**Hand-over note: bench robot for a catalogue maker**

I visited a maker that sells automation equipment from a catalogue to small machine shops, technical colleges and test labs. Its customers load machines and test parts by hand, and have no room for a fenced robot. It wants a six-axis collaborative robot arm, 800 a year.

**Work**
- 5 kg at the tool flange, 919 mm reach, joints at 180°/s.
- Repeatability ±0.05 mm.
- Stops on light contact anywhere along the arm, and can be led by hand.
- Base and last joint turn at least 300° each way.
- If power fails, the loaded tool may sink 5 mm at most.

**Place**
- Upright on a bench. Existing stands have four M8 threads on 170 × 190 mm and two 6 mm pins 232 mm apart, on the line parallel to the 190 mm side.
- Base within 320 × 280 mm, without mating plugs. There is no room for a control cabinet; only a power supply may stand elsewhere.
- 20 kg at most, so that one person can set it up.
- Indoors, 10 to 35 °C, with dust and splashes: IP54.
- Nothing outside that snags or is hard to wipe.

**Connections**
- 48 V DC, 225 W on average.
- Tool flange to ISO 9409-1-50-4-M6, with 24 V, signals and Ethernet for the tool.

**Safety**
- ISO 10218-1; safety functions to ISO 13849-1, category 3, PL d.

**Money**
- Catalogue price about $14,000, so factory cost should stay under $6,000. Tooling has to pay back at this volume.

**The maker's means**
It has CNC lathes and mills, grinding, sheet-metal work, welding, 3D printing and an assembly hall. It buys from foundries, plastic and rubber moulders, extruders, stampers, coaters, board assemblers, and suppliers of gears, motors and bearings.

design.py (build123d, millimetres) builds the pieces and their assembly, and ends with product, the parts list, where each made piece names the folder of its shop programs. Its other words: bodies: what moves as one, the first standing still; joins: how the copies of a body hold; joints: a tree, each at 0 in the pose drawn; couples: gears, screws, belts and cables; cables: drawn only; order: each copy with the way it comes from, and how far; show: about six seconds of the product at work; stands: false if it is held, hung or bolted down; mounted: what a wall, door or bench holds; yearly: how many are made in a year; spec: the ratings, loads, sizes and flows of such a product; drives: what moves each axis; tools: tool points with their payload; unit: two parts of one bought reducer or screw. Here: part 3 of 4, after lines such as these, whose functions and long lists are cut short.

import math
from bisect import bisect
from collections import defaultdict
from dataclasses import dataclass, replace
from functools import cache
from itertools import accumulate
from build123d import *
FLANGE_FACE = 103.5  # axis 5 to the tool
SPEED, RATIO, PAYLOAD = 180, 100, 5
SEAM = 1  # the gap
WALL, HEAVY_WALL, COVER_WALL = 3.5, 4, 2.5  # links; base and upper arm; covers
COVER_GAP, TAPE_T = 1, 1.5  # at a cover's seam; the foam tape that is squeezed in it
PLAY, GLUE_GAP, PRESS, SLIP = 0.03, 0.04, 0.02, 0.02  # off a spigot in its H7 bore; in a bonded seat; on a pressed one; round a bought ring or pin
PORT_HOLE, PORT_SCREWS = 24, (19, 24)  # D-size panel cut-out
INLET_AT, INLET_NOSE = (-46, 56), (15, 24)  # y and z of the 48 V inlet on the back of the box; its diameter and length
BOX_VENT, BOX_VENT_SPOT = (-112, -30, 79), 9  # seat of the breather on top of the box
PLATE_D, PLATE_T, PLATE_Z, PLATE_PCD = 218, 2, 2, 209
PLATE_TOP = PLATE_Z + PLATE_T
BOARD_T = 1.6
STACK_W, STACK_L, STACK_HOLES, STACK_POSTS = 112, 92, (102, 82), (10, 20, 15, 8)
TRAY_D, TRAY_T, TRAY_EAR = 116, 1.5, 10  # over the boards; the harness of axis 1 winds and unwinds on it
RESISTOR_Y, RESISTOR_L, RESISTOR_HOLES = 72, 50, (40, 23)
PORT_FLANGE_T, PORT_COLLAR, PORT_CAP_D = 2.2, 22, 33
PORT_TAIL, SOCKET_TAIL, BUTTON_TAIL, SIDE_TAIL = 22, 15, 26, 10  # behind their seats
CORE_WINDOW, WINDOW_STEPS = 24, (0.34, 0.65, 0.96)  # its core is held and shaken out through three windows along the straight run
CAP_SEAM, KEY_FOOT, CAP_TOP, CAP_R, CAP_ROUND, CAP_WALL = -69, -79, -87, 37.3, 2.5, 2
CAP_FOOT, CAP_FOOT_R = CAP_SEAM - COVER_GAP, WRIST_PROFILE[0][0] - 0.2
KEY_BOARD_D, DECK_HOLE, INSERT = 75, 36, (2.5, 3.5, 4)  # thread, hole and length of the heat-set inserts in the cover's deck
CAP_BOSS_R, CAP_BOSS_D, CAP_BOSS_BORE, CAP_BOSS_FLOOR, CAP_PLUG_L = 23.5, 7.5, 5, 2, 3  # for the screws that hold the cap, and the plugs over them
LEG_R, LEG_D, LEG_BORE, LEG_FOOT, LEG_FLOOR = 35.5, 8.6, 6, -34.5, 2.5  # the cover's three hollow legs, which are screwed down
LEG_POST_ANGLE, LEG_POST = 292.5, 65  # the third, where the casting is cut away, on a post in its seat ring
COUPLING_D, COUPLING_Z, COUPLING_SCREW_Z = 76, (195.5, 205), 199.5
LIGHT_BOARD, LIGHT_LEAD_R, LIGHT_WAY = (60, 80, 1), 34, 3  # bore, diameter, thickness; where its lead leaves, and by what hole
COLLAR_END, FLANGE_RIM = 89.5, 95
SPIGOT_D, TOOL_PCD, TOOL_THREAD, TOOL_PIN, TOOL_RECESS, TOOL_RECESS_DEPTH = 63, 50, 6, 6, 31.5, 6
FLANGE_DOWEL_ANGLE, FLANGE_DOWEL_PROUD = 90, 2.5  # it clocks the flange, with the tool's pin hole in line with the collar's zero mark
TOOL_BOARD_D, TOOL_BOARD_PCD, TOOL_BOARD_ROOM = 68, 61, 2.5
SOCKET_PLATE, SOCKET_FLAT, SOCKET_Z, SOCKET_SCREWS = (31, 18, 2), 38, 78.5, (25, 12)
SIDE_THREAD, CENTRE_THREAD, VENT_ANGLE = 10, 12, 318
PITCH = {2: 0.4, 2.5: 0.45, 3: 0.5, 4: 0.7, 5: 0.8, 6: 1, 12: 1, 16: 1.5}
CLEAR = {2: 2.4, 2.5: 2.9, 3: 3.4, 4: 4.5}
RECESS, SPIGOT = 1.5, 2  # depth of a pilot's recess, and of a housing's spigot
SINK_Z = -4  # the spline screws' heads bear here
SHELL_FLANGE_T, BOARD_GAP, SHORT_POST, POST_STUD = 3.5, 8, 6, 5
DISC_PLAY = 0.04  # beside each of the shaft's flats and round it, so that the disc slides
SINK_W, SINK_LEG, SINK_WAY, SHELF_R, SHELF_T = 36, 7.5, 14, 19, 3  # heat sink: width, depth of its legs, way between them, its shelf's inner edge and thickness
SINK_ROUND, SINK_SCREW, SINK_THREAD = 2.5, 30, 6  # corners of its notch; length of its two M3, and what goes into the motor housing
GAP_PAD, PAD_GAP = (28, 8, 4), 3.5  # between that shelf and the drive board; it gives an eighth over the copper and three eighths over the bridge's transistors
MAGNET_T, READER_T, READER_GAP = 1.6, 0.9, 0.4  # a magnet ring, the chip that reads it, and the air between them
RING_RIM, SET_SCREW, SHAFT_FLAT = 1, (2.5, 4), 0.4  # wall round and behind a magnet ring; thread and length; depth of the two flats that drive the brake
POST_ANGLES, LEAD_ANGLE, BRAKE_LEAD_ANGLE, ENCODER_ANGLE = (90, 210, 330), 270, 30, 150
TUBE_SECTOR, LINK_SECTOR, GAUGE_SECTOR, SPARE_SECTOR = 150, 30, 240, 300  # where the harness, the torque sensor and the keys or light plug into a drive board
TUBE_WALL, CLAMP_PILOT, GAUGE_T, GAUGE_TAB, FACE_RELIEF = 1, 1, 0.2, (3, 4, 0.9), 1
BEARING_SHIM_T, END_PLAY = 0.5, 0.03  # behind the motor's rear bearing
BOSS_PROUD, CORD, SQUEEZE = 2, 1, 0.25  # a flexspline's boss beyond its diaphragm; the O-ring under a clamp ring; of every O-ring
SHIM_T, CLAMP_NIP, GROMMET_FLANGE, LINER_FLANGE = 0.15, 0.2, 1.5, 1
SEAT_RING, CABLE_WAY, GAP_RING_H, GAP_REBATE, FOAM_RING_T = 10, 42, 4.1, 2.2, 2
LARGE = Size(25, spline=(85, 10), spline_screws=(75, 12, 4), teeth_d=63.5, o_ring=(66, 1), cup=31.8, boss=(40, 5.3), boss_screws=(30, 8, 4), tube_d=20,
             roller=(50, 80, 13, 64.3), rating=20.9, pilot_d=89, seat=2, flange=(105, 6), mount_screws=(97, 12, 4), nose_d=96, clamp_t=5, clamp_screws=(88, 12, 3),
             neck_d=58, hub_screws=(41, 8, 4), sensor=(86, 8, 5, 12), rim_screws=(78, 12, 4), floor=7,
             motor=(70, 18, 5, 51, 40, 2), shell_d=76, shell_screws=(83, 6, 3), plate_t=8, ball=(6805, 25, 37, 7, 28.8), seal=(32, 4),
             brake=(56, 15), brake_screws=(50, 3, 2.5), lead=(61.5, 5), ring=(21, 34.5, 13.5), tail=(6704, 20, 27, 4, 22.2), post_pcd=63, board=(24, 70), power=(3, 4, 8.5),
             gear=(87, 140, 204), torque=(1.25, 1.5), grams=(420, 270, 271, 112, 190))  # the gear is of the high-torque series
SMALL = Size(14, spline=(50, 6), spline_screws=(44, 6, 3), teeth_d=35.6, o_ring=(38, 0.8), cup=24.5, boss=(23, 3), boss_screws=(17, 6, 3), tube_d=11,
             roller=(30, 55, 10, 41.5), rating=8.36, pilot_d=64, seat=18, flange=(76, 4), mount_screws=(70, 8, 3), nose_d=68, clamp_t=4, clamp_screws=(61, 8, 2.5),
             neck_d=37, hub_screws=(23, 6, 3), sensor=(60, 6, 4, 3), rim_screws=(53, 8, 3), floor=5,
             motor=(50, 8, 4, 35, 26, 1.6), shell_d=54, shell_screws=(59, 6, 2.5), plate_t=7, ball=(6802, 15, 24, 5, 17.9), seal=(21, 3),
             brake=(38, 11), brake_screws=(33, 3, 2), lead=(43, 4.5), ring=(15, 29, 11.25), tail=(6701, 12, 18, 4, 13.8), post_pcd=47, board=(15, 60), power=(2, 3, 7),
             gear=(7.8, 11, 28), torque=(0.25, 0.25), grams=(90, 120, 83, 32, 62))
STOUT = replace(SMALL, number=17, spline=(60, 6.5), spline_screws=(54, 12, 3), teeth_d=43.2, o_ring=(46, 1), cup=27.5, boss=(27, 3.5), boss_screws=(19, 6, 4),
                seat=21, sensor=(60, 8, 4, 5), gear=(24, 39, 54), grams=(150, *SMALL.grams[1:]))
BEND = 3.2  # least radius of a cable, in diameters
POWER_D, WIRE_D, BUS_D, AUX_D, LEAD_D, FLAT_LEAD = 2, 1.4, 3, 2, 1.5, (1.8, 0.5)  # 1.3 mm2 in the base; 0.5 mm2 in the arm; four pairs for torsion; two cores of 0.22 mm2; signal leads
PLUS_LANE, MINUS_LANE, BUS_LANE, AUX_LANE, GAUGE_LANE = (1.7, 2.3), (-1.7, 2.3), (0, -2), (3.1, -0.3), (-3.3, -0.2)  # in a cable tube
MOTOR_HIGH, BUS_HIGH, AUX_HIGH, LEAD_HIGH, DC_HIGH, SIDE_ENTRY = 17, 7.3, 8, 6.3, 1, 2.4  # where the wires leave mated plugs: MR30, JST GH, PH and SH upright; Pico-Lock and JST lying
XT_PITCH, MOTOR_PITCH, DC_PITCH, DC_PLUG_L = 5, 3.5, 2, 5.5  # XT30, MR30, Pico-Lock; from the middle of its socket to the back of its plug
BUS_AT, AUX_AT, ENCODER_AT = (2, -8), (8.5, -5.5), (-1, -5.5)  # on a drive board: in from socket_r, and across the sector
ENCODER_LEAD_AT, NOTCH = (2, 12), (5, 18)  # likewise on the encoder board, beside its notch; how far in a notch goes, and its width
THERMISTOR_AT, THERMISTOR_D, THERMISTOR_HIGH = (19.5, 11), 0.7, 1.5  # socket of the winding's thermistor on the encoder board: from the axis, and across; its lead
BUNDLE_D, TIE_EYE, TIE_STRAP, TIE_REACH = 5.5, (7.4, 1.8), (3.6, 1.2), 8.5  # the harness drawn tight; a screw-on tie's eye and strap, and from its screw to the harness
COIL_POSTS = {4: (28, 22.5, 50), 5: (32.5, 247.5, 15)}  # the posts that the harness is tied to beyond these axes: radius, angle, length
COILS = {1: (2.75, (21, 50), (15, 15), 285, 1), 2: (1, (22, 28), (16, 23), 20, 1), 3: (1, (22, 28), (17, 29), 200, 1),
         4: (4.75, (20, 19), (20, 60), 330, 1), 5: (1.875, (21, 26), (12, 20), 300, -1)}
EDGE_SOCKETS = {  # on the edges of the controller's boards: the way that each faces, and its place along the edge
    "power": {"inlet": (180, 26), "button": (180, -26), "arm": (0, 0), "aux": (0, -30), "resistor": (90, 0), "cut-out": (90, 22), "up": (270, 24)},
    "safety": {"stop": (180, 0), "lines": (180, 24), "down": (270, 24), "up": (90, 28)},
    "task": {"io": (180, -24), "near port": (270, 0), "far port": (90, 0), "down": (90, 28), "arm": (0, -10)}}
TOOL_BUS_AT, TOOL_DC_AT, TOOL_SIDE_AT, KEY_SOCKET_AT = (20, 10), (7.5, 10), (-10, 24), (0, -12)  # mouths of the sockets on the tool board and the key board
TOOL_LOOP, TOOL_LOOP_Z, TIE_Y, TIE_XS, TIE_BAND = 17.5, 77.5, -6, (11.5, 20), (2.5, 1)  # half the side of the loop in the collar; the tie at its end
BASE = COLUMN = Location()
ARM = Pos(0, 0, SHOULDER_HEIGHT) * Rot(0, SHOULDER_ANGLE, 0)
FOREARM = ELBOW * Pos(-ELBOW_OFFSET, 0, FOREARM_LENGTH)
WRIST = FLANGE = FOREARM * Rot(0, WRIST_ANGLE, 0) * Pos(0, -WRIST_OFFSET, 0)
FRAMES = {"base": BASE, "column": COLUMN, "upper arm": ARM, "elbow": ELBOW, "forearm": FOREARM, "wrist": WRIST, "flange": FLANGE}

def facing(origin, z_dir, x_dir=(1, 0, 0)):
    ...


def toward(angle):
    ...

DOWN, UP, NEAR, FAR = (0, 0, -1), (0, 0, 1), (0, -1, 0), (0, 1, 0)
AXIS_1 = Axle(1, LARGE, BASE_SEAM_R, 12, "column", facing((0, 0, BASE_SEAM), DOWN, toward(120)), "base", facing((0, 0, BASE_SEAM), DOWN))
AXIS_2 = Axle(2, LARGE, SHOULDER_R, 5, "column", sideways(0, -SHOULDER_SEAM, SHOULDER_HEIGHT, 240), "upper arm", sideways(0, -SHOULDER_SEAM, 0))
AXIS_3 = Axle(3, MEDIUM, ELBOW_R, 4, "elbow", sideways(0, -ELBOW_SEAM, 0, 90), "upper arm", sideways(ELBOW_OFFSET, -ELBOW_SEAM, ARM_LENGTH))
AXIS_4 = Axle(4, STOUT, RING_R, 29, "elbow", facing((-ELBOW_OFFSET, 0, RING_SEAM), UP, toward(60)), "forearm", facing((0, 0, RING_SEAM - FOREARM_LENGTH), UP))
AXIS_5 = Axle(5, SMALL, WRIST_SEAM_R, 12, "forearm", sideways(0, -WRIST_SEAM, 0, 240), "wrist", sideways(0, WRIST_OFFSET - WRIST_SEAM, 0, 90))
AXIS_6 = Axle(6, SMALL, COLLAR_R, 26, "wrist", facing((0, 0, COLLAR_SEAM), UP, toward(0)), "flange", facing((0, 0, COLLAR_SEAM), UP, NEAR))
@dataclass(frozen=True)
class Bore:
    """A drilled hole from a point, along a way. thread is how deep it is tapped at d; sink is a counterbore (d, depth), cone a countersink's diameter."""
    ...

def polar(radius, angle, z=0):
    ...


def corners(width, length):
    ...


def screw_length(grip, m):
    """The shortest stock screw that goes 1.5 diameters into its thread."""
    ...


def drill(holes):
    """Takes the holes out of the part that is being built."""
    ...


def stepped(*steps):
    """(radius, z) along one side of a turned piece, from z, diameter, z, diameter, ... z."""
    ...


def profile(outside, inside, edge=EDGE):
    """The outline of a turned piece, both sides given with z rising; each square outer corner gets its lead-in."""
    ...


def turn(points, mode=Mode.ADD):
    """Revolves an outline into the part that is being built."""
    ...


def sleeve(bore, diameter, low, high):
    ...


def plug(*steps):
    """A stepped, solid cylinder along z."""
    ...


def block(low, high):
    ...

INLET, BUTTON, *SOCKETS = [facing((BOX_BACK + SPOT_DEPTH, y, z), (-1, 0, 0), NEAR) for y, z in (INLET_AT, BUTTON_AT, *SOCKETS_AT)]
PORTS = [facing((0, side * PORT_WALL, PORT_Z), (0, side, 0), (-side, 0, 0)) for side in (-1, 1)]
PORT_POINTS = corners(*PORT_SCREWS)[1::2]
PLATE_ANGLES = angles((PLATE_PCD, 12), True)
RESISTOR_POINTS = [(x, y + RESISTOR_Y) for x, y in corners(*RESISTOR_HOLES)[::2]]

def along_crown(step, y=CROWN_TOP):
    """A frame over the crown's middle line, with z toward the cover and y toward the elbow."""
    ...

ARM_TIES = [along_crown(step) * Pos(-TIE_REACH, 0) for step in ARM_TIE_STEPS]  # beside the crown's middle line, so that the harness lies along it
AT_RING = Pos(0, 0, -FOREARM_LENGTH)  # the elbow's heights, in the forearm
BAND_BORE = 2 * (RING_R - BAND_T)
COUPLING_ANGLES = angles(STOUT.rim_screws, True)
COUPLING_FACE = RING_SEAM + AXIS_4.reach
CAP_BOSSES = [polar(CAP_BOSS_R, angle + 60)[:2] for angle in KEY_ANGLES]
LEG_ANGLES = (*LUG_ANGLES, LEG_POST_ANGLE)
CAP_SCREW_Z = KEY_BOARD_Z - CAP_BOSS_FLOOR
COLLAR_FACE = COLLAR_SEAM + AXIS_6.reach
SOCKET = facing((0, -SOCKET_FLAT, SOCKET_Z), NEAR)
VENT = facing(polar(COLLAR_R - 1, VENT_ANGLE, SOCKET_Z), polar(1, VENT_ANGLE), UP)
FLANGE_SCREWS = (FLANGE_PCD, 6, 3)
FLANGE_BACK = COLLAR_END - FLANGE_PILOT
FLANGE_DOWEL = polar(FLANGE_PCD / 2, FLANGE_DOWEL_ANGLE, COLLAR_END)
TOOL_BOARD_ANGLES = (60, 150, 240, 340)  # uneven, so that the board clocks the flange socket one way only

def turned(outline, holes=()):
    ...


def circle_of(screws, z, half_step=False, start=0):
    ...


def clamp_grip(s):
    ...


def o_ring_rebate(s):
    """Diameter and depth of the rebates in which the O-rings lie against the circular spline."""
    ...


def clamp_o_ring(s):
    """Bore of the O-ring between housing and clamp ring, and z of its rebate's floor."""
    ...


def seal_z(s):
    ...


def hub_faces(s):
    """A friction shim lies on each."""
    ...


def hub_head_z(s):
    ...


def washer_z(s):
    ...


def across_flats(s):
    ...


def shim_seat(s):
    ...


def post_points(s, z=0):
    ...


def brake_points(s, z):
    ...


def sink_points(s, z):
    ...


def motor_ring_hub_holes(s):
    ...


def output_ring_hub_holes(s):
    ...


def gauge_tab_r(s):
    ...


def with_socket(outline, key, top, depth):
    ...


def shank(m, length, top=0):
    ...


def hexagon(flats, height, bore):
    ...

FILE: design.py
@cache
def make_nut(m, flats, height):
    return hexagon(flats, height, m)


def post_depth(length):
    return min(length - 1.5, 6)


@cache
def make_post(m, length):
    with BuildPart() as post:
        add(hexagon(m + 2.5, length, 0))
        turn(shank(m, POST_STUD) + [(0, 0)])
        add(plug(length - post_depth(length), m, length), mode=Mode.SUBTRACT)
    return post.part


@cache
def make_spacer():
    return hexagon(5.5, STACK_POSTS[0], 3)


@cache
def make_dowel(d, length):
    r = (d + PRESS / 2) / 2  # m6
    return turned([(0, 0), (r - 0.2, 0), (r, 0.6), (r, length - 0.3), (r - 0.3, length), (0, length)])


# ======================================================================== Bought: sockets and other fittings
@cache
def make_panel_socket():
    """M12 socket with an M16 x 1.5 mounting thread."""
    with BuildPart() as socket:
        turn(profile(stepped(-SOCKET_TAIL, 16, 0, 20, 4), stepped(-SOCKET_TAIL, 0, -5, 12, 4)))
        add(plug(-5, 8.4, 3.5))
        drill([Bore(polar(r, angle, 3.5), DOWN, 0.8, 6) for r, step in ((3, 40), (1.1, 120)) for angle in range(0, 360, step)])
    return socket.part


def pin_plug(outside, floor, bore, count):
    with BuildPart() as body:
        turn(profile(stepped(*outside), stepped(outside[0], 0, floor, bore, outside[-1])))
        add([Pos(*polar(bore / 4, 360 * k / count)) * plug(floor, 1, outside[-1] - 1.5) for k in range(count)])
    return body.part


def make_power_inlet():
    return pin_plug((-SOCKET_TAIL, 16, 0, 19, 2.5, *INLET_NOSE), 12, 12, 4)


def make_flange_socket():
    """It stands on the tool board, and a nut draws its shoulder against the back of the flange."""
    foot = FLANGE_BACK - FLANGE_FACE + TOOL_RECESS_DEPTH
    return pin_plug((foot, 15, foot + TOOL_BOARD_ROOM, CENTRE_THREAD, TOOL_RECESS_DEPTH + 5), 3, 9.5, 8)


def make_cable_tie():
    """Closed round the harness and through the tool board, with its tail cut off."""
    (left, right), (width, thick), drop = TIE_XS, TIE_BAND, BOARD_T + BUS_D + 0.2
    with BuildPart() as tie:
        with BuildSketch(Plane.XZ.offset(-TIE_Y)):
            with Locations(((left + right) / 2, -drop / 2)):
                RectangleRounded(right - left + thick, drop + 2 * thick, thick)
                Rectangle(right - left - thick, drop, mode=Mode.SUBTRACT)
        extrude(amount=width / 2 - 0.1, both=True)
        add(block((right - thick / 2, TIE_Y - width + 0.3, -drop - thick), (right + 3, TIE_Y + width - 0.3, -BOARD_T)))
    return tie.part

TIE_HIGH = BUNDLE_D / 2 + TIE_STRAP[1]


@cache
def make_screw_on_tie():
    """Drawn tight round the harness, with its tail cut off."""
    with BuildPart() as tie:
        with BuildSketch():
            Circle(TIE_EYE[0] / 2)
            Rectangle(TIE_REACH, TIE_STRAP[0], align=(Align.MIN, Align.CENTER))
            Circle(CLEAR[3] / 2, mode=Mode.SUBTRACT)
        extrude(amount=TIE_EYE[1])
        for r, mode in ((TIE_HIGH, Mode.ADD), (BUNDLE_D / 2, Mode.SUBTRACT)):
            with BuildSketch(Plane.XZ):
                with Locations((TIE_REACH, TIE_HIGH)):
                    Circle(r)
            extrude(amount=TIE_STRAP[0] / 2, both=True, mode=mode)
    return tie.part


def make_insert():
    m, d, length = INSERT
    return turned(sleeve(m, d, -length, 0))


def make_power_button():
    return turned(profile(stepped(-BUTTON_TAIL, 13, -SOCKET_TAIL, 16, 0, 18, 2), [(0, -BUTTON_TAIL), (0, 2.3), (6, 2.3), (6, 1), (6.3, 1), (6.3, 2)]))


def make_side_socket():
    """With its screw cap on."""
    return turned(profile(stepped(-SIDE_TAIL, 6, -7, SIDE_THREAD, 0, 13, 1.5, 14, 4), [(0, -SIDE_TAIL), (0, 4)]))


def make_breather():
    return with_socket(shank(5, 6) + [(4, 0), (4, 1.6), (3.2, 2.4), (0, 2.4)], 2.5, 2.4, 1.5)


@cache
def make_ethernet_port():
    with BuildPart() as port:
        with BuildSketch():
            RectangleRounded(26.5, 31.5, 3.5)
        extrude(amount=PORT_FLANGE_T)
        add(plug(-PORT_TAIL, PORT_HOLE - 0.4, 0, PORT_COLLAR, 11))
        add(block((-6, -5.5, -3), (6, 5.5, 11)), mode=Mode.SUBTRACT)
        drill([Bore((x, y, PORT_FLANGE_T), DOWN, CLEAR[3], PORT_FLANGE_T, cone=6.72) for x, y in PORT_POINTS])
    return port.part


@cache
def make_port_cap():
    with BuildPart() as cap:
        turn(profile(stepped(PORT_FLANGE_T, 30, 9, PORT_CAP_D, 16), stepped(PORT_FLANGE_T, PORT_COLLAR - 1.6, 13, 0, 16), 1))
        add(block((-5, 12, 5), (5, 21, 13)))  # hinge
        add(block((-5, -20, 13), (5, -12, 15)))  # pull tab
    return cap.part


def make_braking_resistor():
    with BuildPart() as resistor:
        with BuildSketch(Plane.YZ.offset(-RESISTOR_L / 2)):
            Polygon((-8, 0), (8, 0), (8, 12), (5, 16), (-5, 16), (-8, 12), align=None)
            with Locations(*[(y, 16) for y in (-3, 0, 3)]):
                Rectangle(1.4, 4, mode=Mode.SUBTRACT)
        extrude(amount=RESISTOR_L)
        with BuildSketch():
            with Locations(*corners(*RESISTOR_HOLES)[::2]):
                Rectangle(10, 8)
                Circle(CLEAR[3] / 2, mode=Mode.SUBTRACT)
        extrude(amount=2)
        add(Pos(0, 0, 7) * Rot(0, 90, 0) * plug(-RESISTOR_L / 2 - 8, 2.5, RESISTOR_L / 2 + 8))
    return resistor.part


# ======================================================================== Where each copy goes, what holds it, and when it is put in
PIECES, PLACES, BODIES, JOINS = {}, defaultdict(list), {body: [] for body in FRAMES}, []
BLACK, WHITE, SATIN, BLUE = "blackened steel", "#f4f4f2", "aluminium", "#b5d9f5"


def made(name, material, finish):
    PIECES[name] = {"folder": name.lower().replace(" ", "_"), "material": material, "finish": finish}
    return name


def bought(name, sold_as, material=None, finish="bright steel", grams=None, **more):
    PIECES[name] = {key: value for key, value in dict(bought=sold_as, material=material, finish=finish, grams=grams, **more).items() if value}
    return name


def thread(male, d, start, end, pitch=0):
    return {"male": male, "d": d, "pitch": pitch or PITCH[d], "from": [0, 0, start], "to": [0, 0, end]}


def place(name, body, *places):
    """Notes the copies of a piece, and gives their names."""
    first = len(PLACES[name]) + 1
    PLACES[name] += places
    copies = [f"{name}-{first + k}" for k in range(len(places))]
    BODIES.setdefault(body, []).extend(copies)
    return copies


def join(a, b, how):
    JOINS.append([a[0], b[0], how])


def heading(frame, way=UP):
    return [round(v, 6) + 0.0 for v in (frame * Pos(way)).position - frame.position]


def put(copies, frame=None, side=1, travel=0):
    """A step of the order: the copies come along the frame's z, from that side."""
    return {"put": copies, "from": heading(frame, (0, 0, side)), "travel": travel} if frame else {"put": copies}


def group(name, steps, frame, side, travel):
    return [{"group": name, "steps": steps}, put([f"@{name}"], frame, side, travel)]


FLIP = Rot(180, 0, 0)


def fasten(name, body, frame, points, side, travel=60):
    """Screws or posts whose seats lie at the points, driven in from that side."""
    return put(place(name, body, *[frame * Pos(p) * (FLIP if side < 0 else Pos()) for p in points]), frame, side, travel)


def cap_screw(m, grip):
    size = f"M{m}x{screw_length(grip, m)}"
    return bought(f"Screw {size}", f"ISO4762 {size}", finish=BLACK)


def button_screw(length):
    return bought(f"Button screw M3x{length}", f"ISO7380 M3x{length}", finish="stainless steel")


def post(m, length):
    return bought(f"Post M{m}x{length}", f"male-female hexagon standoff M{m} x {length} + {POST_STUD}, {m + 2.5:g} across flats, brass", "brass", "brass",
                  threads=[thread(True, m, 0, -POST_STUD), thread(False, m, length, length - post_depth(length))])


def dowel(s):
    return bought("Dowel {}x{}".format(*s.dowel), "hardened dowel pin {} m6 x {}, steel, ISO 8734".format(*s.dowel), "hardened steel, 60 HRC")


def sleeving(name, hole):
    return bought(name, f"silicone sleeving, bore {hole - 1:g}, wall 0.5, cut to length", "silicone", "red rubber")


def o_ring(bore, cord):
    return bought(f"O-ring {bore:g}x{cord:g}", f"ORING {bore:g}x{cord:g}", finish="black rubber")


def pan_screw(length):
    return bought(f"Pan screw M2.5x{length}", f"ISO7045 M2.5x{length}", finish="zinc steel")


TIES = {}


def tie_down(a, seat, screw=6):
    """The tie that holds the harness on the driven side of a joint, and its screw. On the seat, x points to the harness."""
    tie = bought("Screw-on tie", f"cable tie {TIE_STRAP[0]} x 100 with an eye for M3, nylon, 180 N", "nylon", "white plastic")
    TIES[a.number] = seat * Pos(TIE_REACH, 0, TIE_HIGH)
    return [put(place(tie, a.driven, seat), seat, 1, 10), fasten(button_screw(screw), a.driven, seat, [(0, 0, TIE_EYE[1])], 1, 10)]


def tie_post(a, foot):
    """A post with its tie, which stands this far beyond the torque sensor."""
    radius, angle, length = COIL_POSTS[a.number]
    at = a.turning * Pos(polar(radius, angle, a.size.output + foot)) * Rot(0, 0, angle + 180)
    return [put(place(post(3, length), a.driven, at), at, 1, 10), *tie_down(a, at * Pos(0, 0, length))]


def cartridge(a):
    """The steps that build one joint on the bench."""
    s, at, out, rotor = a.size, a.fixed, a.turning, f"rotor {a.number}"
    long = round(s.output - s.grommet_z) + 10
    kin = SMALL if s is STOUT else s  # axis 4 has the small cartridge's bearings, motor, brake and encoders
    shared = SMALL if kin is SMALL else LARGE  # the two large sizes have the same boards and rings

    def own(kind, body, material="aluminium 6061-T6", finish=SATIN, z=0, of=kin, frame=None):
        return place(made(f"{kind} {of.number}", material, finish), body, (frame or (out if body == a.driven else at)) * Pos(0, 0, z))

    def sold(kind, body, sold_as, material, finish="bright steel", grams=None, z=0, of=kin):
        return place(bought(f"{kind} {of.number}", sold_as, material, finish, grams and round(grams, 1)), body, (out if body == a.driven else at) * Pos(0, 0, z))

    def shim(kind, outer, z, of):
        return sold(kind, a.driven, f"diamond-coated friction shim {s.tube_d + 0.4:g} x {outer - 0.5:g} x {SHIM_T}, friction 0.55", "steel, nickel and diamond coated", "grey steel", z=z, of=of)

    def ball_bearing(z):
        inner = sold("Motor bearing inner", rotor, f"BEARING {s.ball[0]}", None, z=z)
        join(inner, shaft, "press")
        return inner + sold("Motor bearing outer", a.carrier, f"BEARING {s.ball[0]}", None, z=z)

    def static_seal(size, z, side, travel):
        return put(place(o_ring(*size), a.carrier, at * Pos(0, 0, z)), at, side, travel)

    def ring_hub(side, body, z, toward_board, hole, tip_r, holder):
        """A magnet ring in its hub, and the set screw that holds the hub."""
        carrier = own(f"{side} ring hub", body, frame=at)
        ring = sold(f"{side} magnet ring", body, code_ring, "ferrite rubber on a steel back", "#3b2f2a plastic", (s.ring[1] ** 2 - s.ring[0] ** 2) / 140, z, shared)
        join(ring, carrier, "glue")
        head = at * facing((tip_r + SET_SCREW[1], 0, hole.at[2]), toward(0), UP)
        screw = place(holder, body, head)
        return [*group(f"{side.lower()} ring {a.number}", [put(carrier), put(ring, at, toward_board, 10)], at, -1, 40), put(screw, head, 1, 10)]

    reducer = f"strain wave reducer, cup set with hollow wave generator, size {s.number}, bore {s.seat_d}, {RATIO} to 1, " + "{} N m nominal, {} on average, {} at peak".format(*s.gear)
    roller = "crossed roller bearing {} x {} x {}, split outer ring, {} kN".format(*s.roller[:3], s.rating)
    motor = f"frameless torque motor {s.motor[0]} x {s.motor[1]}, bore {s.motor[4]}, 48 V, {s.torque[0]} N m"
    brake = f"thin spring-applied brake {s.torque[1]} N m, 24 V 6 W, bore {s.seat_d + 2 * DISC_PLAY:g} with two flats, {s.brake[0]} x {s.brake[1]}"
    code_ring = f"magnetic code ring {s.ring[0]} x {s.ring[1]} x {MAGNET_T}, two tracks on its face, 32 and 31 pole pairs"
    rebate = o_ring_rebate(s)[1]

    # The output: housing, crossed roller bearing, hub, torque sensor
    steps = [put(own("Gear housing", a.carrier, of=s))]
    inner = sold("Output bearing inner", a.driven, roller, "bearing steel", grams=0.42 * s.grams[1], z=s.roller_z)
    steps += [put(sold("Output bearing outer", a.carrier, roller, "bearing steel", grams=0.58 * s.grams[1], z=s.roller_z) + inner, at, 1, 30)]
    steps += [static_seal((clamp_o_ring(s)[0], CORD), clamp_o_ring(s)[1] + (1 - SQUEEZE) * CORD / 2, 1, 10)]
    clamp = own("Clamp ring", a.carrier, z=s.roller_z - kin.roller_z)
    seal = sold("Output seal", a.carrier, f"rotary shaft seal {s.neck_d} x {s.neck_d + 2 * s.lip} x {s.lip}, nbr", "rubber NBR", "black rubber", z=seal_z(s))
    steps += group(f"clamp ring {a.number}", [put(clamp), put(seal, at, 1, 10)], at, 1, 20)
    steps += [fasten(cap_screw(s.clamp_screws[2], clamp_grip(s)), a.carrier, at, circle_of(s.clamp_screws, s.roller_top - CLAMP_PILOT + clamp_grip(s), True), 1, 20)]
    hub, tube = own("Output hub", a.driven, "aluminium 7075-T6", of=s), own("Cable tube", a.driven, of=s)
    steps += group(f"hub {a.number}", [put(hub), put(tube, at, -1, 30)], at, -1, 70)
    sensor = own("Torque sensor", a.driven, "aluminium 7075-T6", of=s)
    gauges = sold("Strain gauges", a.driven, "two foil strain gauge full bridges 1000 ohm, 3.3 V, on one carrier", "polyimide", "#c8822a plastic", 0.2, s.output - FACE_RELIEF, s)
    pin = place(dowel(s), a.driven, out * Pos(polar(s.rim_screws[0] / 2, 0, s.output + s.dowel[0] + 1)) * FLIP)
    liner = own("Bore liner", a.driven, "acetal (POM)", "white plastic", of=s)
    steps += [put(shim("Sensor shim", s.roller[0], hub_faces(s)[1], kin), at, 1, 20)]
    steps += group(f"sensor {a.number}", [put(sensor), put(gauges, at, 1, 10), put(pin, at, 1, 20), put(liner, at, -1, 25)], at, 1, 30)
    steps += [fasten(cap_screw(s.hub_screws[2], hub_head_z(s) - s.hub_top), a.driven, out, circle_of(s.hub_screws, hub_head_z(s), True), 1, 30)]

    # The gear
    flexspline = sold("Flexspline", a.driven, reducer, "alloy steel", grams=0.2 * s.grams[0], of=s)
    washer = own("Flexspline washer", a.driven, "stainless steel 304", "stainless steel", washer_z(s), s)
    steps += [put(shim("Flexspline shim", s.boss[0], s.cup, s), at, -1, long), put(flexspline, at, -1, long), put(washer, at, -1, long)]
    steps += [fasten(cap_screw(s.boss_screws[2], s.boss[1] + s.washer_t), a.driven, out, circle_of(s.boss_screws, washer_z(s)), -1, long)]
    v_ring = sold("Tube seal", a.driven, f"V-ring V-{s.tube_d - s.tube_d % 2}A, nbr", "rubber NBR", "black rubber", z=s.spline[1])
    steps += [put(v_ring, at, -1, long), static_seal(s.o_ring, s.spline[1] + rebate / 2, -1, long)]
    steps += [put(sold("Circular spline", a.carrier, reducer, "cast iron", "grey steel", 0.5 * s.grams[0], of=s), at, -1, long)]

    # The motor
    shaft, plate = own("Motor shaft", rotor, "alloy steel 42CrMo4", "bright steel"), own("Bearing plate", a.carrier, of=s)
    magnets = sold("Motor rotor", rotor, motor, "steel ring with neodymium magnets", "nickel", s.grams[3])
    motor_seal = sold("Motor seal", a.carrier, f"rotary shaft seal {s.ball[1]} x {s.seal[0]} x {s.seal[1]}, nbr", "rubber NBR", "black rubber", z=-RECESS - s.seal[1])
    generator = sold("Wave generator", rotor, reducer, "bearing steel", grams=0.3 * s.grams[0], of=s)
    spindle = [put(shaft), put(magnets, at, 1, 60), put(ball_bearing(s.front_ball), at, 1, 40), put(ball_bearing(s.rear_ball), at, -1, 40)]
    spindle += group(f"plate {a.number}", [put(plate), put(motor_seal, at, 1, 15), static_seal(s.o_ring, -rebate / 2, 1, 10)], at, 1, 40) + [put(generator, at, 1, 20)]
    steps += group(f"spindle {a.number}", spindle, at, -1, long)
    steps += [fasten(cap_screw(s.spline_screws[2], s.spline[1] - SINK_Z), a.carrier, at, circle_of(s.spline_screws, SINK_Z, True), -1, long)]
    shell = own("Motor housing", a.carrier)
    stack = sold("Stator stack", a.carrier, motor, "laminated silicon steel", "grey steel", 0.5 * s.grams[2])
    windings = sold("Stator windings", a.carrier, motor, "copper, potted", "copper", 0.5 * s.grams[2])
    packing = sold("Bearing shim", a.carrier, f"steel shim {s.ball[2] - 4.6:g} x {s.ball[2] - 0.4:g} x {BEARING_SHIM_T}, picked in steps of 0.02", "spring steel", z=shim_seat(s))
    lining = place(sleeving(f"Lead sleeve {shared.number}", s.lead[1]), a.carrier, at * Pos(polar(s.lead[0] / 2, LEAD_ANGLE, s.rear)))
    steps += group(f"stator {a.number}", [put(shell), put(lining, at, -1, 20), put(packing, at, 1, 50), put(stack + windings, at, 1, 45)], at, -1, long)
    steps += [fasten(cap_screw(s.shell_screws[2], SHELL_FLANGE_T), a.carrier, at, circle_of(s.shell_screws, -s.plate_t - SHELL_FLANGE_T), -1, long)]

    # Brake, encoders and boards, which all come off again with a key. The brake holds 1.6 times the load at full stretch or more, and slips before a knock breaks the gear
    steps += [fasten(post(2.5, s.post_l), a.carrier, at, post_points(s, s.rear), -1, 70)]
    disc = sold("Brake disc", rotor, brake, "steel with friction linings", "black plastic", 0.1 * s.grams[4])
    steps += [put(sold("Brake", a.carrier, brake, "mild steel S235", "zinc steel", 0.9 * s.grams[4]) + disc, at, -1, 60)]
    steps += [fasten(cap_screw(s.brake_screws[2], s.brake[1]), a.carrier, at, brake_points(s, s.brake_z), -1, 60)]
    size = "M{}x{}".format(*SET_SCREW)
    on_flat = bought(f"Set screw {size}", f"ISO4026 {size}", finish=BLACK)
    on_tube = bought(f"Soft-tipped set screw {size}", f"set screw {size} with a nylon tip, which doesn't dent a thin tube", "stainless steel 304", "stainless steel",
                     threads=[thread(True, SET_SCREW[0], 0, -SET_SCREW[1])])
    steps += ring_hub("Motor", rotor, s.motor_ring_z, -1, *motor_ring_hub_holes(s), across_flats(s) / 2, on_flat)
    steps += [put(own("Encoder board", a.carrier, "FR4", "green", s.encoder_z, shared), at, -1, 40), fasten(post(2.5, BOARD_GAP), a.carrier, at, post_points(s, s.encoder_z), -1, 30)]
    steps += ring_hub("Output", a.driven, s.output_ring_z, 1, *output_ring_hub_holes(s), (s.tube_d - GLUE_GAP) / 2, on_tube)
    if shared is LARGE:
        sink, pad = own("Heat sink", a.carrier), bought("Gap pad", "thermal gap pad {} x {} x {}, soft, self-adhesive, 6 W/m K".format(*GAP_PAD), "silicone", "grey rubber", 3)
        pad = place(pad, a.carrier, at * Pos(0, -SHELF_R, s.shelf_z - GAP_PAD[2]))
        screw = bought(f"Screw M3x{SINK_SCREW}", f"ISO4762 M3x{SINK_SCREW}", finish=BLACK)
        steps += [put(sink, at * facing((0, 0, 0), NEAR), 1, 20), fasten(screw, a.carrier, at, sink_points(s, s.rear + SINK_THREAD - SINK_SCREW), -1, 40), put(pad, at, -1, 10)]
        join(pad, sink, "glue")
    steps += [put(own("Drive board", a.carrier, "FR4", "green", s.drive_z, shared), at, -1, 40), fasten(post(2.5, SHORT_POST), a.carrier, at, post_points(s, s.drive_z), -1, 30)]
    shield = own("End shield", a.carrier, z=s.shield_z - shared.shield_z, of=shared)
    grommet = own("Harness grommet", a.carrier, "silicone", "black rubber", s.shield_z - shared.shield_z, shared)
    thin = "thin ball bearing {}, {} x {} x {}, shielded".format(*s.tail)
    tail_inner, tail_outer = (sold(f"Encoder bearing {part}", body, thin, "bearing steel", z=s.tail_z, of=shared) for part, body in (("inner", a.driven), ("outer", a.carrier)))
    steps += group(f"shield {a.number}", [put(shield), put(tail_inner + tail_outer, at, 1, 10), put(grommet, at, -1, 10)], at, -1, 20)
    steps += [fasten(pan_screw(6), a.carrier, at, post_points(s, s.shield_z), -1, 20)]

    for pair in ((seal, clamp), (inner, hub), (pin, sensor), (motor_seal, plate), (generator, shaft), (v_ring, tube), (tail_outer, shield), (grommet, shield)):
        join(*pair, "press")
    for pair in ((tube, hub), (gauges, sensor), (magnets, shaft), (stack, shell), (lining, shell)):
        join(*pair, "glue")
    MOTORS[a.number] = {"by": stack + magnets, "gear": generator + flexspline}
    return steps


def mount(a, link):
    """A cartridge goes into its link."""
    s, at = a.size, a.fixed
    pin = place(dowel(s), a.carrier, at * Pos(polar(s.mount_screws[0] / 2, 0, s.seat + s.dowel[0] + 1 - s.dowel[1])))
    join(pin, link, "press")
    steps = [put(pin, at, 1, 50), *group(f"joint {a.number}", cartridge(a), at, 1, round(s.seat + a.sunk - s.grommet_z) + 20)]
    steps += [fasten(cap_screw(s.mount_screws[2], s.flange[1]), a.carrier, at, circle_of(s.mount_screws, s.flange_top)[1:], 1, 80)]
    if a is not AXIS_4:
        seam, floor = FRAMES[a.carrier] * a.in_carrier, SEAM / 2 + GAP_REBATE
        steps += [put(place(made(f"Foam ring {s.number}", "foam", "black rubber"), a.carrier, seam * Pos(0, 0, -floor)), at, 1, 70)]
        steps += [put(place(made(f"Gap ring {s.number}", "acetal (POM)", "dark grey plastic"), a.carrier, seam * Pos(0, 0, floor - GAP_RING_H)), at, 1, 70)]
    return steps


def rim_screws(a, travel):
    """The driven link is screwed to the torque sensor."""
    s = a.size
    return fasten(cap_screw(s.rim_screws[2], s.floor), a.driven, a.turning, circle_of(s.rim_screws, s.output + s.floor)[1:], 1, travel)


def casting(name, body):
    return place(made(name, "aluminium A356", f"{WHITE} paint"), body, FRAMES[body])


def moulding(name, body, frame, side, width=COVER_WALL, tape_at=Pos()):
    """A cover, and the steps that stick the foam tape on its rim, from that side."""
    shell = place(made(name, "PC-ABS", f"{WHITE} plastic"), body, FRAMES[body])
    tape = place(bought(f"{name} tape", f"self-adhesive foam tape, closed cell, {width:g} wide, {TAPE_T} thick, cut to length", "foam", "white rubber"), body, FRAMES[body] * tape_at)
    join(tape, shell, "glue")
    return shell, [put(shell), put(tape, frame, side, 90)]


STACK_Z = {name: PLATE_TOP + sum(STACK_POSTS[:k + 1]) + k * BOARD_T for k, name in enumerate(EDGE_SOCKETS)}
TRAY_Z = STACK_Z["task"] + BOARD_T + STACK_POSTS[-1]


def controller():
    """Three boards, the harness's tray and the braking resistor on the bottom plate."""
    points = lambda z: [(x, y, z) for x, y in corners(*STACK_HOLES)]
    feet = lambda z: [(x, y, z) for x, y in RESISTOR_POINTS]
    spacer = bought("Spacer M3x10", f"hexagon standoff M3 x {STACK_POSTS[0]}, 5.5 across flats, brass", "brass", "brass", threads=[thread(False, 3, STACK_POSTS[0], 0)])
    resistor = bought("Braking resistor", "aluminium-clad resistor 3.9 ohm 50 W, 720 W for 0.3 s, with a thermal cut-out that opens at 120 C", "aluminium", "gold", 34)
    plate = place(made("Bottom plate", "aluminium 5052-H32", SATIN), "base", Pos(0, 0, PLATE_Z))
    gasket = place(made("Bottom gasket", "foam", "black rubber"), "base", Pos(0, 0, PLATE_TOP))
    join(gasket, plate, "glue")
    steps = [put(plate), put(gasket, BASE, 1, 10)]
    steps += [fasten(spacer, "base", BASE, points(PLATE_TOP), 1), put(place(resistor, "base", Pos(0, RESISTOR_Y, PLATE_TOP)), BASE, 1, 30)]
    steps += [fasten(button_screw(6), "base", BASE, points(PLATE_Z), -1), fasten(button_screw(8), "base", BASE, feet(PLATE_Z), -1)]
    steps += [fasten(bought("Nut M3", "ISO4032 M3", finish="zinc steel"), "base", BASE, feet(PLATE_TOP + 2), 1)]
    for (name, z), length in zip(STACK_Z.items(), STACK_POSTS[1:]):
        steps += [put(place(made(f"{name.capitalize()} board", "FR4", "green"), "base", Pos(0, 0, z)), BASE, 1, 30), fasten(post(3, length), "base", BASE, points(z + BOARD_T), 1)]
    tied, *others = points(TRAY_Z + TRAY_T)
    steps += [put(place(made("Cable tray", "aluminium 5052-H32", SATIN), "base", Pos(0, 0, TRAY_Z)), BASE, 1, 10), fasten(button_screw(6), "base", BASE, others, 1)]
    return steps + tie_down(AXIS_1, facing(tied, UP, (-tied[0], -tied[1], 0)), 8)


def breather(body, at):
    name = bought("Breather", "breather vent M5 with membrane, IP67", "stainless steel 304", "stainless steel", 1.5, threads=[thread(True, 5, 0, -6)])
    return put(place(name, body, at), at, 1, 15)


def base_fittings():
    metal = dict(material="brass, nickel plated", finish="nickel")
    screwed = thread(True, 16, 0, -SOCKET_TAIL)
    inlet = bought("Power inlet", "M15 power inlet, 4 pins, to screw into M16 x 1.5, 63 V, 16 A", grams=34, threads=[screwed], **metal)
    socket = bought("Panel socket", "M12 socket, A coded, 12 pins, to screw into M16 x 1.5, 30 V, 1.5 A", grams=21, threads=[screwed], **metal)
    button = bought("Power button", "sealed push button, momentary, to screw into M16 x 1, 3 A", "stainless steel 304", "stainless steel", 16, threads=[thread(True, 16, 0, -SOCKET_TAIL, 1)])
    steps = [put(place(inlet, "base", INLET) + place(socket, "base", *SOCKETS) + place(button, "base", BUTTON), INLET, 1, 40), breather("base", Pos(BOX_VENT))]
    for at in PORTS:
        port = place(bought("Ethernet port", "RJ45 feed-through socket, D size, IP65", "zinc", "nickel", 24), "base", at)
        cap = place(bought("Port cap", "sealing cap for D size sockets, IP65", "TPE", f"{WHITE} plastic", 7), "base", at)
        screws = fasten(bought("Countersunk screw M3x8", "ISO10642 M3x8", finish="stainless steel"), "base", at, [(x, y, PORT_FLANGE_T) for x, y in PORT_POINTS], 1, 30)
        steps += [put(port, at, 1, 45), screws, put(cap, at, 1, 25)]
        join(cap, port, "press")
    return steps


TOOL_BOARD_AT = FLANGE * Pos(0, 0, FLANGE_BACK) * FLIP
KEY_BOARD_AT = WRIST * Pos(0, 0, CAP_SEAM) * FLIP
AT_COUPLING = FOREARM * AT_RING


def tool_end():
    """Collar and flange, with their sockets and the tool board."""
    side, front = FLANGE * SOCKET, SOCKET_PLATE[2]
    socket = bought("Side socket", "circular connector M8 A, 8 pins, panel, front mount, with screw cap, 30 V, 1.5 A", "brass, nickel plated", "nickel", 7,
                    threads=[thread(True, SIDE_THREAD, 0, -7, 0.75)])
    nut = bought("Socket nut", "panel nut M10 x 0.75, 12 across flats", "brass", "nickel", threads=[thread(False, SIDE_THREAD, 0, 2.5, 0.75)])
    plate = [put(place(made("Socket plate", "aluminium 5052-H32", SATIN), "flange", side)), put(place(socket, "flange", side * Pos(0, 0, front)), side, 1, 15),
             put(place(nut, "flange", side * FLIP), side, -1, 15)]
    ring = place(made("Collar", "aluminium 6061-T6", SATIN), "flange", FLANGE)
    pin = place(dowel(SMALL), "flange", FLANGE * Pos(FLANGE_DOWEL) * Pos(0, 0, FLANGE_DOWEL_PROUD - SMALL.dowel[1]))
    join(pin, ring, "press")
    collar = [put(ring), put(pin, FLANGE, 1, 10), *group("side socket", plate, side, 1, 25)]
    collar += [fasten(bought("Pan screw M2x5", "ISO7045 M2x5", finish="stainless steel"), "flange", side, [(x, y, front) for x, y in corners(*SOCKET_SCREWS)], 1, 15)]
    collar += [breather("flange", FLANGE * VENT)]
    recess = FLANGE * Pos(0, 0, FLANGE_FACE - TOOL_RECESS_DEPTH)
    centre = place(bought("Flange socket", "circular connector M12 X, 8 pins, male, board mount, sealed for rear mounting, 48 V, 0.5 A", "brass, nickel plated", "nickel", 12,
                          threads=[thread(True, CENTRE_THREAD, TOOL_RECESS_DEPTH + 5, -1)]), "flange", recess)
    lock = bought("Flange socket nut", "panel nut M12 x 1, 14 across flats", "brass", "nickel", threads=[thread(False, CENTRE_THREAD, 0, 2)])
    board = place(made("Tool board", "FR4", "green"), "flange", TOOL_BOARD_AT)
    tie = place(bought("Cable tie", "cable tie 2.5 x 100, nylon, 80 N", "nylon", "white plastic", flexible=True), "flange", FLANGE * Pos(0, 0, FLANGE_BACK))
    join(tie, board, "tie")
    flange = [put(place(made("Tool flange", "aluminium 7075-T6", "grey steel"), "flange", FLANGE))]
    flange += group("tool board", [put(board), put(centre, FLANGE, 1, 10), {"put": tie, "in_place": "tied"}], FLANGE, -1, 30)
    flange += [fasten(pan_screw(5), "flange", FLANGE, [polar(TOOL_BOARD_PCD / 2, angle, FLANGE_BACK - BOARD_T) for angle in TOOL_BOARD_ANGLES], -1, 15)]
    flange += [put(place(lock, "flange", recess), FLANGE, 1, 15)]
    join(centre, board, "solder")
    steps = [*group("collar", collar, FLANGE, 1, 20), rim_screws(AXIS_6, 40), *group("tool flange", flange, FLANGE, 1, 25)]
    return steps + [fasten(cap_screw(3, FLANGE_RIM - 3.2 - COLLAR_END), "flange", FLANGE, circle_of(FLANGE_SCREWS, FLANGE_RIM - 3.2), 1, 25)]


def key_cap():
    """The key board and the cap with its keys. Three screws draw them onto the wrist cover's deck."""
    cap, steps = moulding("Wrist cap", "wrist", WRIST, 1, CAP_WALL, Pos(0, 0, CAP_FOOT))
    steps += [put(place(made("Key mat", "silicone", f"{BLUE} plastic"), "wrist", WRIST), WRIST, 1, 25)]
    order = [put(place(made("Key board", "FR4", "green"), "wrist", KEY_BOARD_AT), WRIST, -1, 15), *group("wrist cap", steps, WRIST, -1, 25)]
    order += [fasten(cap_screw(2.5, CAP_SEAM - CAP_SCREW_Z), "wrist", WRIST, [(x, y, CAP_SCREW_Z) for x, y in CAP_BOSSES], -1, 35)]
    plugs = place(bought("Cap plug", f"tapered silicone plug for a {CAP_BOSS_BORE + 0.4:g} hole, {CAP_PLUG_L} long", "silicone", f"{WHITE} plastic"), "wrist", *[WRIST * Pos(x, y, CAP_TOP) for x, y in CAP_BOSSES])
    for one in plugs:
        join([one], cap, "press")
    return order + [put(plugs, WRIST, -1, 10)]


def wrist_cover(link):
    """It snaps on, and its legs are screwed down."""
    shell, steps = moulding("Wrist cover", "wrist", WRIST, 1)
    size = "M{0}x{2}".format(*INSERT)
    inserts = place(bought(f"Insert {size}", f"INSERT {size}", finish="brass"), "wrist", *[WRIST * Pos(x, y, CAP_SEAM) * FLIP for x, y in CAP_BOSSES])
    for one in inserts:
        join([one], shell, "press")
    join(shell, link, "snap")
    screws = fasten(cap_screw(3, LEG_FLOOR), "wrist", WRIST, [polar(LEG_R, angle, LEG_FOOT - LEG_FLOOR) for angle in LEG_ANGLES], -1, 45)
    return [*group("wrist cover", [*steps, put(inserts, WRIST, -1, 10)], WRIST, -1, 110), screws]


def build():
    base, column, arm, elbow, forearm, wrist = (casting(body.capitalize(), body) for body in list(FRAMES)[:6])
    order = [put(base), *base_fittings()]
    order += [*group("column", [put(column), *mount(AXIS_1, column), *mount(AXIS_2, column)], BASE, 1, 70), rim_screws(AXIS_1, 100)]
    order += [put(arm, AXIS_2.fixed, 1, 70), rim_screws(AXIS_2, 60)]

    coupling = place(made("Coupling", "aluminium 6061-T6", SATIN), "forearm", AT_COUPLING)
    lights = place(made("Light board", "FR4", "white"), "forearm", AT_COUPLING * Pos(0, 0, COUPLING_Z[0]) * FLIP)
    lining = place(sleeving("Light lead sleeve", LIGHT_WAY), "forearm", AT_COUPLING * Pos(LIGHT_LEAD_R, 0, COUPLING_Z[0]))
    join(lights, coupling, "glue")
    join(lining, coupling, "glue")
    steps = [put(elbow), *mount(AXIS_3, elbow), *mount(AXIS_4, elbow), *group("coupling", [put(coupling), put(lining, FOREARM, 1, 15), put(lights, FOREARM, -1, 10)], FOREARM, 1, 20), rim_screws(AXIS_4, 30)]
    order += [*group("elbow", steps, AXIS_3.fixed, -1, 70), rim_screws(AXIS_3, 60), *tie_down(AXIS_2, ARM * ARM_TIES[0]), *tie_down(AXIS_3, ARM * ARM_TIES[1])]

    order += [*tie_post(AXIS_4, COUPLING_Z[1] - COUPLING_FACE), put(forearm, FOREARM, 1, 80)]
    for angle in COUPLING_ANGLES:
        at = AT_COUPLING * facing(polar(BAND_BORE / 2 - 0.2, angle, COUPLING_SCREW_Z), toward(angle), UP)
        order += [put(place(bought("Countersunk screw M3x10", "ISO10642 M3x10", finish="stainless steel"), "forearm", at), at, 1, 20)]
    order += [{"put": place(made("Light ring", "silicone", f"{BLUE} plastic"), "forearm", AT_COUPLING), "in_place": "opened"}]  # a closed band, stretched over the forearm's head
    order += mount(AXIS_5, forearm)

    inner_screws = {"put": rim_screws(AXIS_5, 0)["put"], "path": [heading(WRIST, (0, -45, 0)), heading(WRIST, (0, 0, -100))]}  # down the open barrel
    leg_post = fasten(post(3, LEG_POST), "wrist", WRIST, [polar(LEG_R, LEG_POST_ANGLE, LEG_FOOT + LEG_POST)], -1, 30)
    order += [put(wrist, AXIS_5.fixed, 1, 40), inner_screws, *tie_post(AXIS_5, SMALL.floor), leg_post, *mount(AXIS_6, wrist), *tool_end()]
    order += [*group("controller", controller(), BASE, -1, 80), fasten(button_screw(6), "base", BASE, [polar(PLATE_PCD / 2, angle, PLATE_Z) for angle in PLATE_ANGLES], -1, 20)]

    covers = (("column cover", moulding("Column cover", "column", AXIS_2.fixed, 1), column, (AXIS_2.fixed, -1, 70)),
              ("arm cover", moulding("Arm cover", "upper arm", AXIS_2.fixed, -1), arm, (AXIS_2.fixed, 1, 50)))
    for name, (shell, steps), link, way in covers:
        order += group(name, steps, *way)
        join(shell, link, "snap")
    return order + wrist_cover(wrist) + key_cap()


MOTORS = {}
ORDER = build()

# ======================================================================== Harness
def spot(body, *point, frame=None):
    return body, ((frame or FRAMES[body]) * Pos(*point)).position


def cable(d, finish, *corners):
    """A cable from corner to corner. Each is rounded to the least bend; one that is marked as coiled, as widely as its legs allow."""
    points = [corner[1] for corner in corners]
    ways = [(b - a).normalized() for a, b in zip(points, points[1:])]
    turns = [0, *(math.radians(a.get_angle(b)) for a, b in zip(ways, ways[1:])), 0]
    widest = [(b - a).length / (math.tan(s / 2) + math.tan(t / 2) + 1e-6) for a, b, s, t in zip(points, points[1:], turns, turns[1:])]
    through = [(corners[0][0], points[0], ways[0])]
    for k, (body, corner, *coiled) in enumerate(corners[1:-1], 1):
        way_in, way_out, angle, room = ways[k - 1], ways[k], turns[k], min(widest[k - 1:k + 1])
        if angle < 0.01:
            through.append((body, corner, way_in))
            continue
        r = room if coiled else max(BEND * d, min(d / angle, room))
        inward, parts = (way_out - way_in * math.cos(angle)).normalized(), math.ceil(angle / 0.55)
        centre = corner - way_in * (r * math.tan(angle / 2)) + inward * r
        for t in (angle * i / parts for i in range(parts + 1)):
            through.append((body, centre + (way_in * math.sin(t) - inward * math.cos(t)) * r, way_in * math.cos(t) + inward * math.sin(t)))
    through.append((corners[-1][0], points[-1], ways[-1]))
    through[1:-1] = [a for a, b in zip(through[1:], through[2:]) if min((b[1] - a[1]).length, (a[1] - points[0]).length) > d / 2]
    return {"d": d, "finish": finish, "through": [[body, [round(v, 2) for v in p], [round(v, 3) for v in way]] for body, p, way in through]}


@dataclass(frozen=True)
class Core:
    """One of the cables that run from board to board."""
    d: float
    finish: str
    lane: tuple  # in a cable tube
    packed: tuple  # in the round bundle of a coil
    plug: tuple  # on a drive board: in from socket_r, and across the sector; the 48 V wires count from their socket
    high: float  # where it leaves its plug
    beside: float  # its place in the flat bundle inside the links

    def at(self, s):
        return (self.plug[0] + s.power[1], self.plug[1] + s.power[2]) if self.high == DC_HIGH else self.plug


PLUS, MINUS = (Core(WIRE_D, f"{colour} rubber", lane, packed, (DC_PLUG_L, -side * DC_PITCH / 2), DC_HIGH, 2.4 - 1.1 * side)
               for colour, lane, packed, side in (("red", PLUS_LANE, (0.2, 1.7), 1), ("black", MINUS_LANE, (-1.4, 1.1), -1)))
BUS = Core(BUS_D, "grey rubber", BUS_LANE, (-0.3, -1.1), BUS_AT, BUS_HIGH, -1.5)
AUX = Core(AUX_D, "yellow rubber", AUX_LANE, (1.6, 0.6), AUX_AT, AUX_HIGH, -4.2)


def in_sector(a, sector, u, v, z, body=None):
    return spot(body or a.carrier, u, v, z, frame=a.fixed * Rot(0, 0, sector))


def unplugged(a, sector, at, high, d, clear_of=0):
    """From a socket on the back of a drive board, far enough to bend. The low power plug faces the axis, and its wires turn up behind it."""
    u, v, top = a.size.socket_r - at[0], at[1], a.size.drive_z - high
    turn_up = [(u - BEND * d - 0.1, top)] * (high == DC_HIGH)
    way = [(u, top), *turn_up]
    return [in_sector(a, sector, u, v, z) for u, z in (*way, (way[-1][0], min(top, clear_of) - BEND * d - 0.5))]


def link_end(a, c, lean=0):
    """lean: how far the wires of an upright plug fan outward, where a cover is near."""
    *way, (body, corner) = unplugged(a, LINK_SECTOR, c.at(a.size), c.high, c.d, a.size.drive_z - BUS_HIGH)
    return way + [(body, corner + Vector(heading(a.fixed, toward(LINK_SECTOR))) * (lean * (c.high != DC_HIGH)))]


def along_tube(a, lane, d, beyond):
    """Through the grommet and the cable tube, and out past the torque sensor."""
    s = a.size
    stations = ((s.grommet_z - BEND * d - 0.5, a.carrier), (s.tube_z, a.carrier), (s.hub_top, a.driven), (s.output + beyond, a.driven))
    return [in_sector(a, TUBE_SECTOR, *lane, z, body) for z, body in stations]


def tube_end(a, c, beyond):
    return unplugged(a, TUBE_SECTOR, c.at(a.size), c.high, c.d, a.size.grommet_z) + along_tube(a, c.lane, c.d, beyond)


def coil(a, turns, radii, heights, end, hand):
    """Corners of the harness's middle line: out of a cable tube, and round the axis to the angle end. Heights count from the sensor's face."""
    count, z = round(8 * turns), a.size.output
    start, wider = end - hand * 45 * count, 1 / math.cos(math.pi / 8)
    points = [(0, 0, z + heights[0] - 22), (0, 0, z + heights[0] - 12), polar(11, start - hand * 55, z + heights[0] - 2.5)]
    points += [polar(wider * (radii[0] + (radii[1] - radii[0]) * k / count), start + hand * 45 * k, z + heights[0] + (heights[1] - heights[0]) * k / count) for k in range(count + 1)]
    return [(a.turning * Pos(point)).position for point in points]


def coiled(a, c):
    """One cable from a drive board through its grommet, the tube and the coil, and on through the tie, which keeps twist and pull from the next plugs."""
    line = coil(a, *COILS[a.number])
    line += sorted(((TIES[a.number] * Pos(0, y)).position for y in (-9, 0, 9)), key=lambda point: (point - line[-1]).length)
    ways = [(b - p).normalized() for p, b in zip(line, line[1:])]
    offset, way = Vector(heading(a.fixed * Rot(0, 0, TUBE_SECTOR), c.packed)), []
    for corner, way_in, way_out in zip(line[1:], ways, [*ways[1:], ways[-1]]):
        mitre = offset - way_in * (offset.dot(way_in + way_out) / way_in.dot(way_in + way_out))
        offset = mitre - way_out * mitre.dot(way_out)
        way.append((a.driven, corner + mitre, True))
    return tube_end(a, c, 0)[:-1] + way


def edge_frame(board, name):
    """At a socket's mouth on the board, x pointing out over the edge."""
    angle, along = EDGE_SOCKETS[board][name]
    return Rot(0, 0, angle) * Pos((STACK_L if angle % 180 else STACK_W) / 2 - 1, along)


def edge_end(board, name, out, across=0):
    frame = Pos(0, 0, STACK_Z[board] + BOARD_T + SIDE_ENTRY) * edge_frame(board, name)
    return [spot("base", reach, across, 0, frame=frame) for reach in (0, out)]


def tail(frame, depth, out, across=0):
    return [spot("base", across, 0, -reach, frame=frame) for reach in (depth, depth + out)]


def spots(body, *points):
    return [spot(body, *point) for point in points]


def elbow_loop(x):
    """Slack, so that cartridge 3 or 4 can be drawn out of the elbow and unplugged."""
    return spots("elbow", (x - 52, 51, 29 + x), (x - 54, x - 26, 33 + x), (-27 - x, x - 26, 52), (x - 32, 14, 53 + x / 2))


def forearm_loop(x):
    """Slack, so that cartridge 5 can be drawn out and unplugged."""
    return spots("forearm", (x - 2, 27, x - 130), (x - 24, 2, x - 122), (x, -20, x - 112), (x + 14, 10, -92))


def tool_loop(c):
    """Half round inside the collar, which takes twist and lets the flange be lifted to its plugs; then under the tie and into the tool board."""
    half, board = TOOL_LOOP - {BUS: 0, AUX: 2.6, MINUS: 4.4}[c], FLANGE_BACK - BOARD_T
    start = tube_end(AXIS_6, c, TOOL_LOOP_Z - COLLAR_FACE)
    x, y, _ = Plane(FLANGE).to_local_coords(start[-1][1])
    mouth_x, mouth_y = TOOL_BUS_AT if c is BUS else (TOOL_DC_AT[0] + (1 if c is AUX else -1), TOOL_DC_AT[1])
    left, tied = min(-half, x - 2 * BEND * c.d - 0.5), board - BUS_D / 2 - 0.1
    loop = [(left, y, TOOL_LOOP_Z), (left, -half, TOOL_LOOP_Z), (half, -half, tied), (half, TIE_Y + 4, tied)]
    return start + spots("flange", *loop, (mouth_x, mouth_y - 3, board - SIDE_ENTRY), (mouth_x, mouth_y, board - SIDE_ENTRY))


def main_run(c):
    """One cable's lengths from the controller to the tool, where the drives' 48 V doesn't go."""
    x, offset = c.beside, c.at(LARGE)[1]
    if c is BUS:
        source = edge_end("task", "arm", 30) + spots("base", (85, 12, 62))
    else:
        socket, across = ("aux", 0) if c is AUX else ("arm", -c.plug[1] * XT_PITCH / DC_PITCH)
        source = edge_end("power", socket, 36, across) + [spot("base", STACK_W / 2 + 35, EDGE_SOCKETS["power"][socket][1] + across, TRAY_Z + 5)]
    runs = [source + coiled(AXIS_1, c)[::-1],
            link_end(AXIS_1, c) + [spot("column", offset, 27 + x, 270), spot("column", offset, 50, 306)] + link_end(AXIS_2, c, 4)[::-1],
            coiled(AXIS_2, c) + [spot("upper arm", x, 0, 6, frame=ARM * along_crown(WINDOW_STEPS[1]))] + coiled(AXIS_3, c)[::-1],
            link_end(AXIS_3, c) + elbow_loop(x) + link_end(AXIS_4, c)[::-1],
            coiled(AXIS_4, c) + forearm_loop(x) + [spot("forearm", offset, 46, -43)] + link_end(AXIS_5, c, 4)[::-1],
            coiled(AXIS_5, c) + spots("wrist", (x + 8, 35, -34), (x + 4, 33.5, -60)) + link_end(AXIS_6, c)[::-1]]
    return [cable(c.d, c.finish, *run) for run in runs + ([] if c is PLUS else [tool_loop(c)])]


def gauge_lead(a):
    """It slides in the grommet and has a bight behind it, from which it draws what a turn of the joint winds up; on the sensor it ends in its potted tab."""
    s, d = a.size, FLAT_LEAD[1]
    start, tube = unplugged(a, GAUGE_SECTOR, (-1, 0), LEAD_HIGH, d, s.grommet_z), along_tube(a, GAUGE_LANE, d, GAUGE_TAB[2] / 2 - FACE_RELIEF)
    bight = [in_sector(a, GAUGE_SECTOR, u, v, s.grommet_z - BEND * d - 0.5) for u, v in ((s.socket_r - 3, 9), (8, 11))]
    tab = spot(a.driven, gauge_tab_r(s) - GAUGE_TAB[0] / 2, 0, s.output - FACE_RELIEF + GAUGE_TAB[2] / 2, frame=a.turning)
    return cable(d, "#c8822a plastic", *start, *bight, *tube, tab)


def joint_leads(a):
    """Motor and its thermistor, brake, encoder board and torque sensor of one joint."""
    s, top = a.size, a.size.drive_z + BOARD_T
    motor_r, brake_r, over = s.lead[0] / 2, s.brake[0] / 2 + 0.8, s.encoder_z + BOARD_T + 4.5
    leads = []
    for k in (-1, 0, 1):
        u, v, _ = polar(0.85, 120 * k)
        way = ((motor_r + u, v, s.stack_z - s.motor[2]), (motor_r + u, v, s.rear - 2), (s.plug_r, k * MOTOR_PITCH, top + MOTOR_HIGH + 2), (s.plug_r, k * MOTOR_PITCH, top + MOTOR_HIGH))
        leads += [cable(WIRE_D, "orange rubber", *(in_sector(a, LEAD_ANGLE, *point) for point in way))]
    (u, v), mouth_z = THERMISTOR_AT, s.encoder_z + BOARD_T + THERMISTOR_HIGH
    way = ((motor_r - 0.7, 1.2, s.stack_z - s.motor[2]), (motor_r - 0.7, 1.2, s.rear - 2.5), (math.sqrt((brake_r - 0.2) ** 2 - 7.5 ** 2), 7.5, s.rear - 8),
           (math.sqrt((brake_r - 0.2) ** 2 - 7.5 ** 2), 7.5, s.brake_z - 2), (u, v - 6, mouth_z), (u, v, mouth_z))
    leads += [cable(THERMISTOR_D, "white rubber", *(in_sector(a, LEAD_ANGLE, *point) for point in way))]
    way = ((brake_r, s.brake_z + 4), (brake_r, s.brake_z - 3), (s.socket_r, top + LEAD_HIGH + 3), (s.socket_r, top + LEAD_HIGH))
    leads += [cable(1.6, "blue rubber", *(in_sector(a, BRAKE_LEAD_ANGLE, r, 0, z) for r, z in way))]
    u, v = s.socket_r - ENCODER_LEAD_AT[0], ENCODER_LEAD_AT[1]
    way = ((u, v, s.encoder_z + BOARD_T), (u, v, over), (s.socket_r - ENCODER_AT[0], ENCODER_AT[1], over), (s.socket_r - ENCODER_AT[0], ENCODER_AT[1], top + LEAD_HIGH))
    return leads + [cable(1.2, "white rubber", *(in_sector(a, ENCODER_ANGLE, *point) for point in way)), gauge_lead(a)]


def spare_end(a):
    return unplugged(a, SPARE_SECTOR, (-1, 0), LEAD_HIGH, LEAD_D, a.size.drive_z - BUS_HIGH)
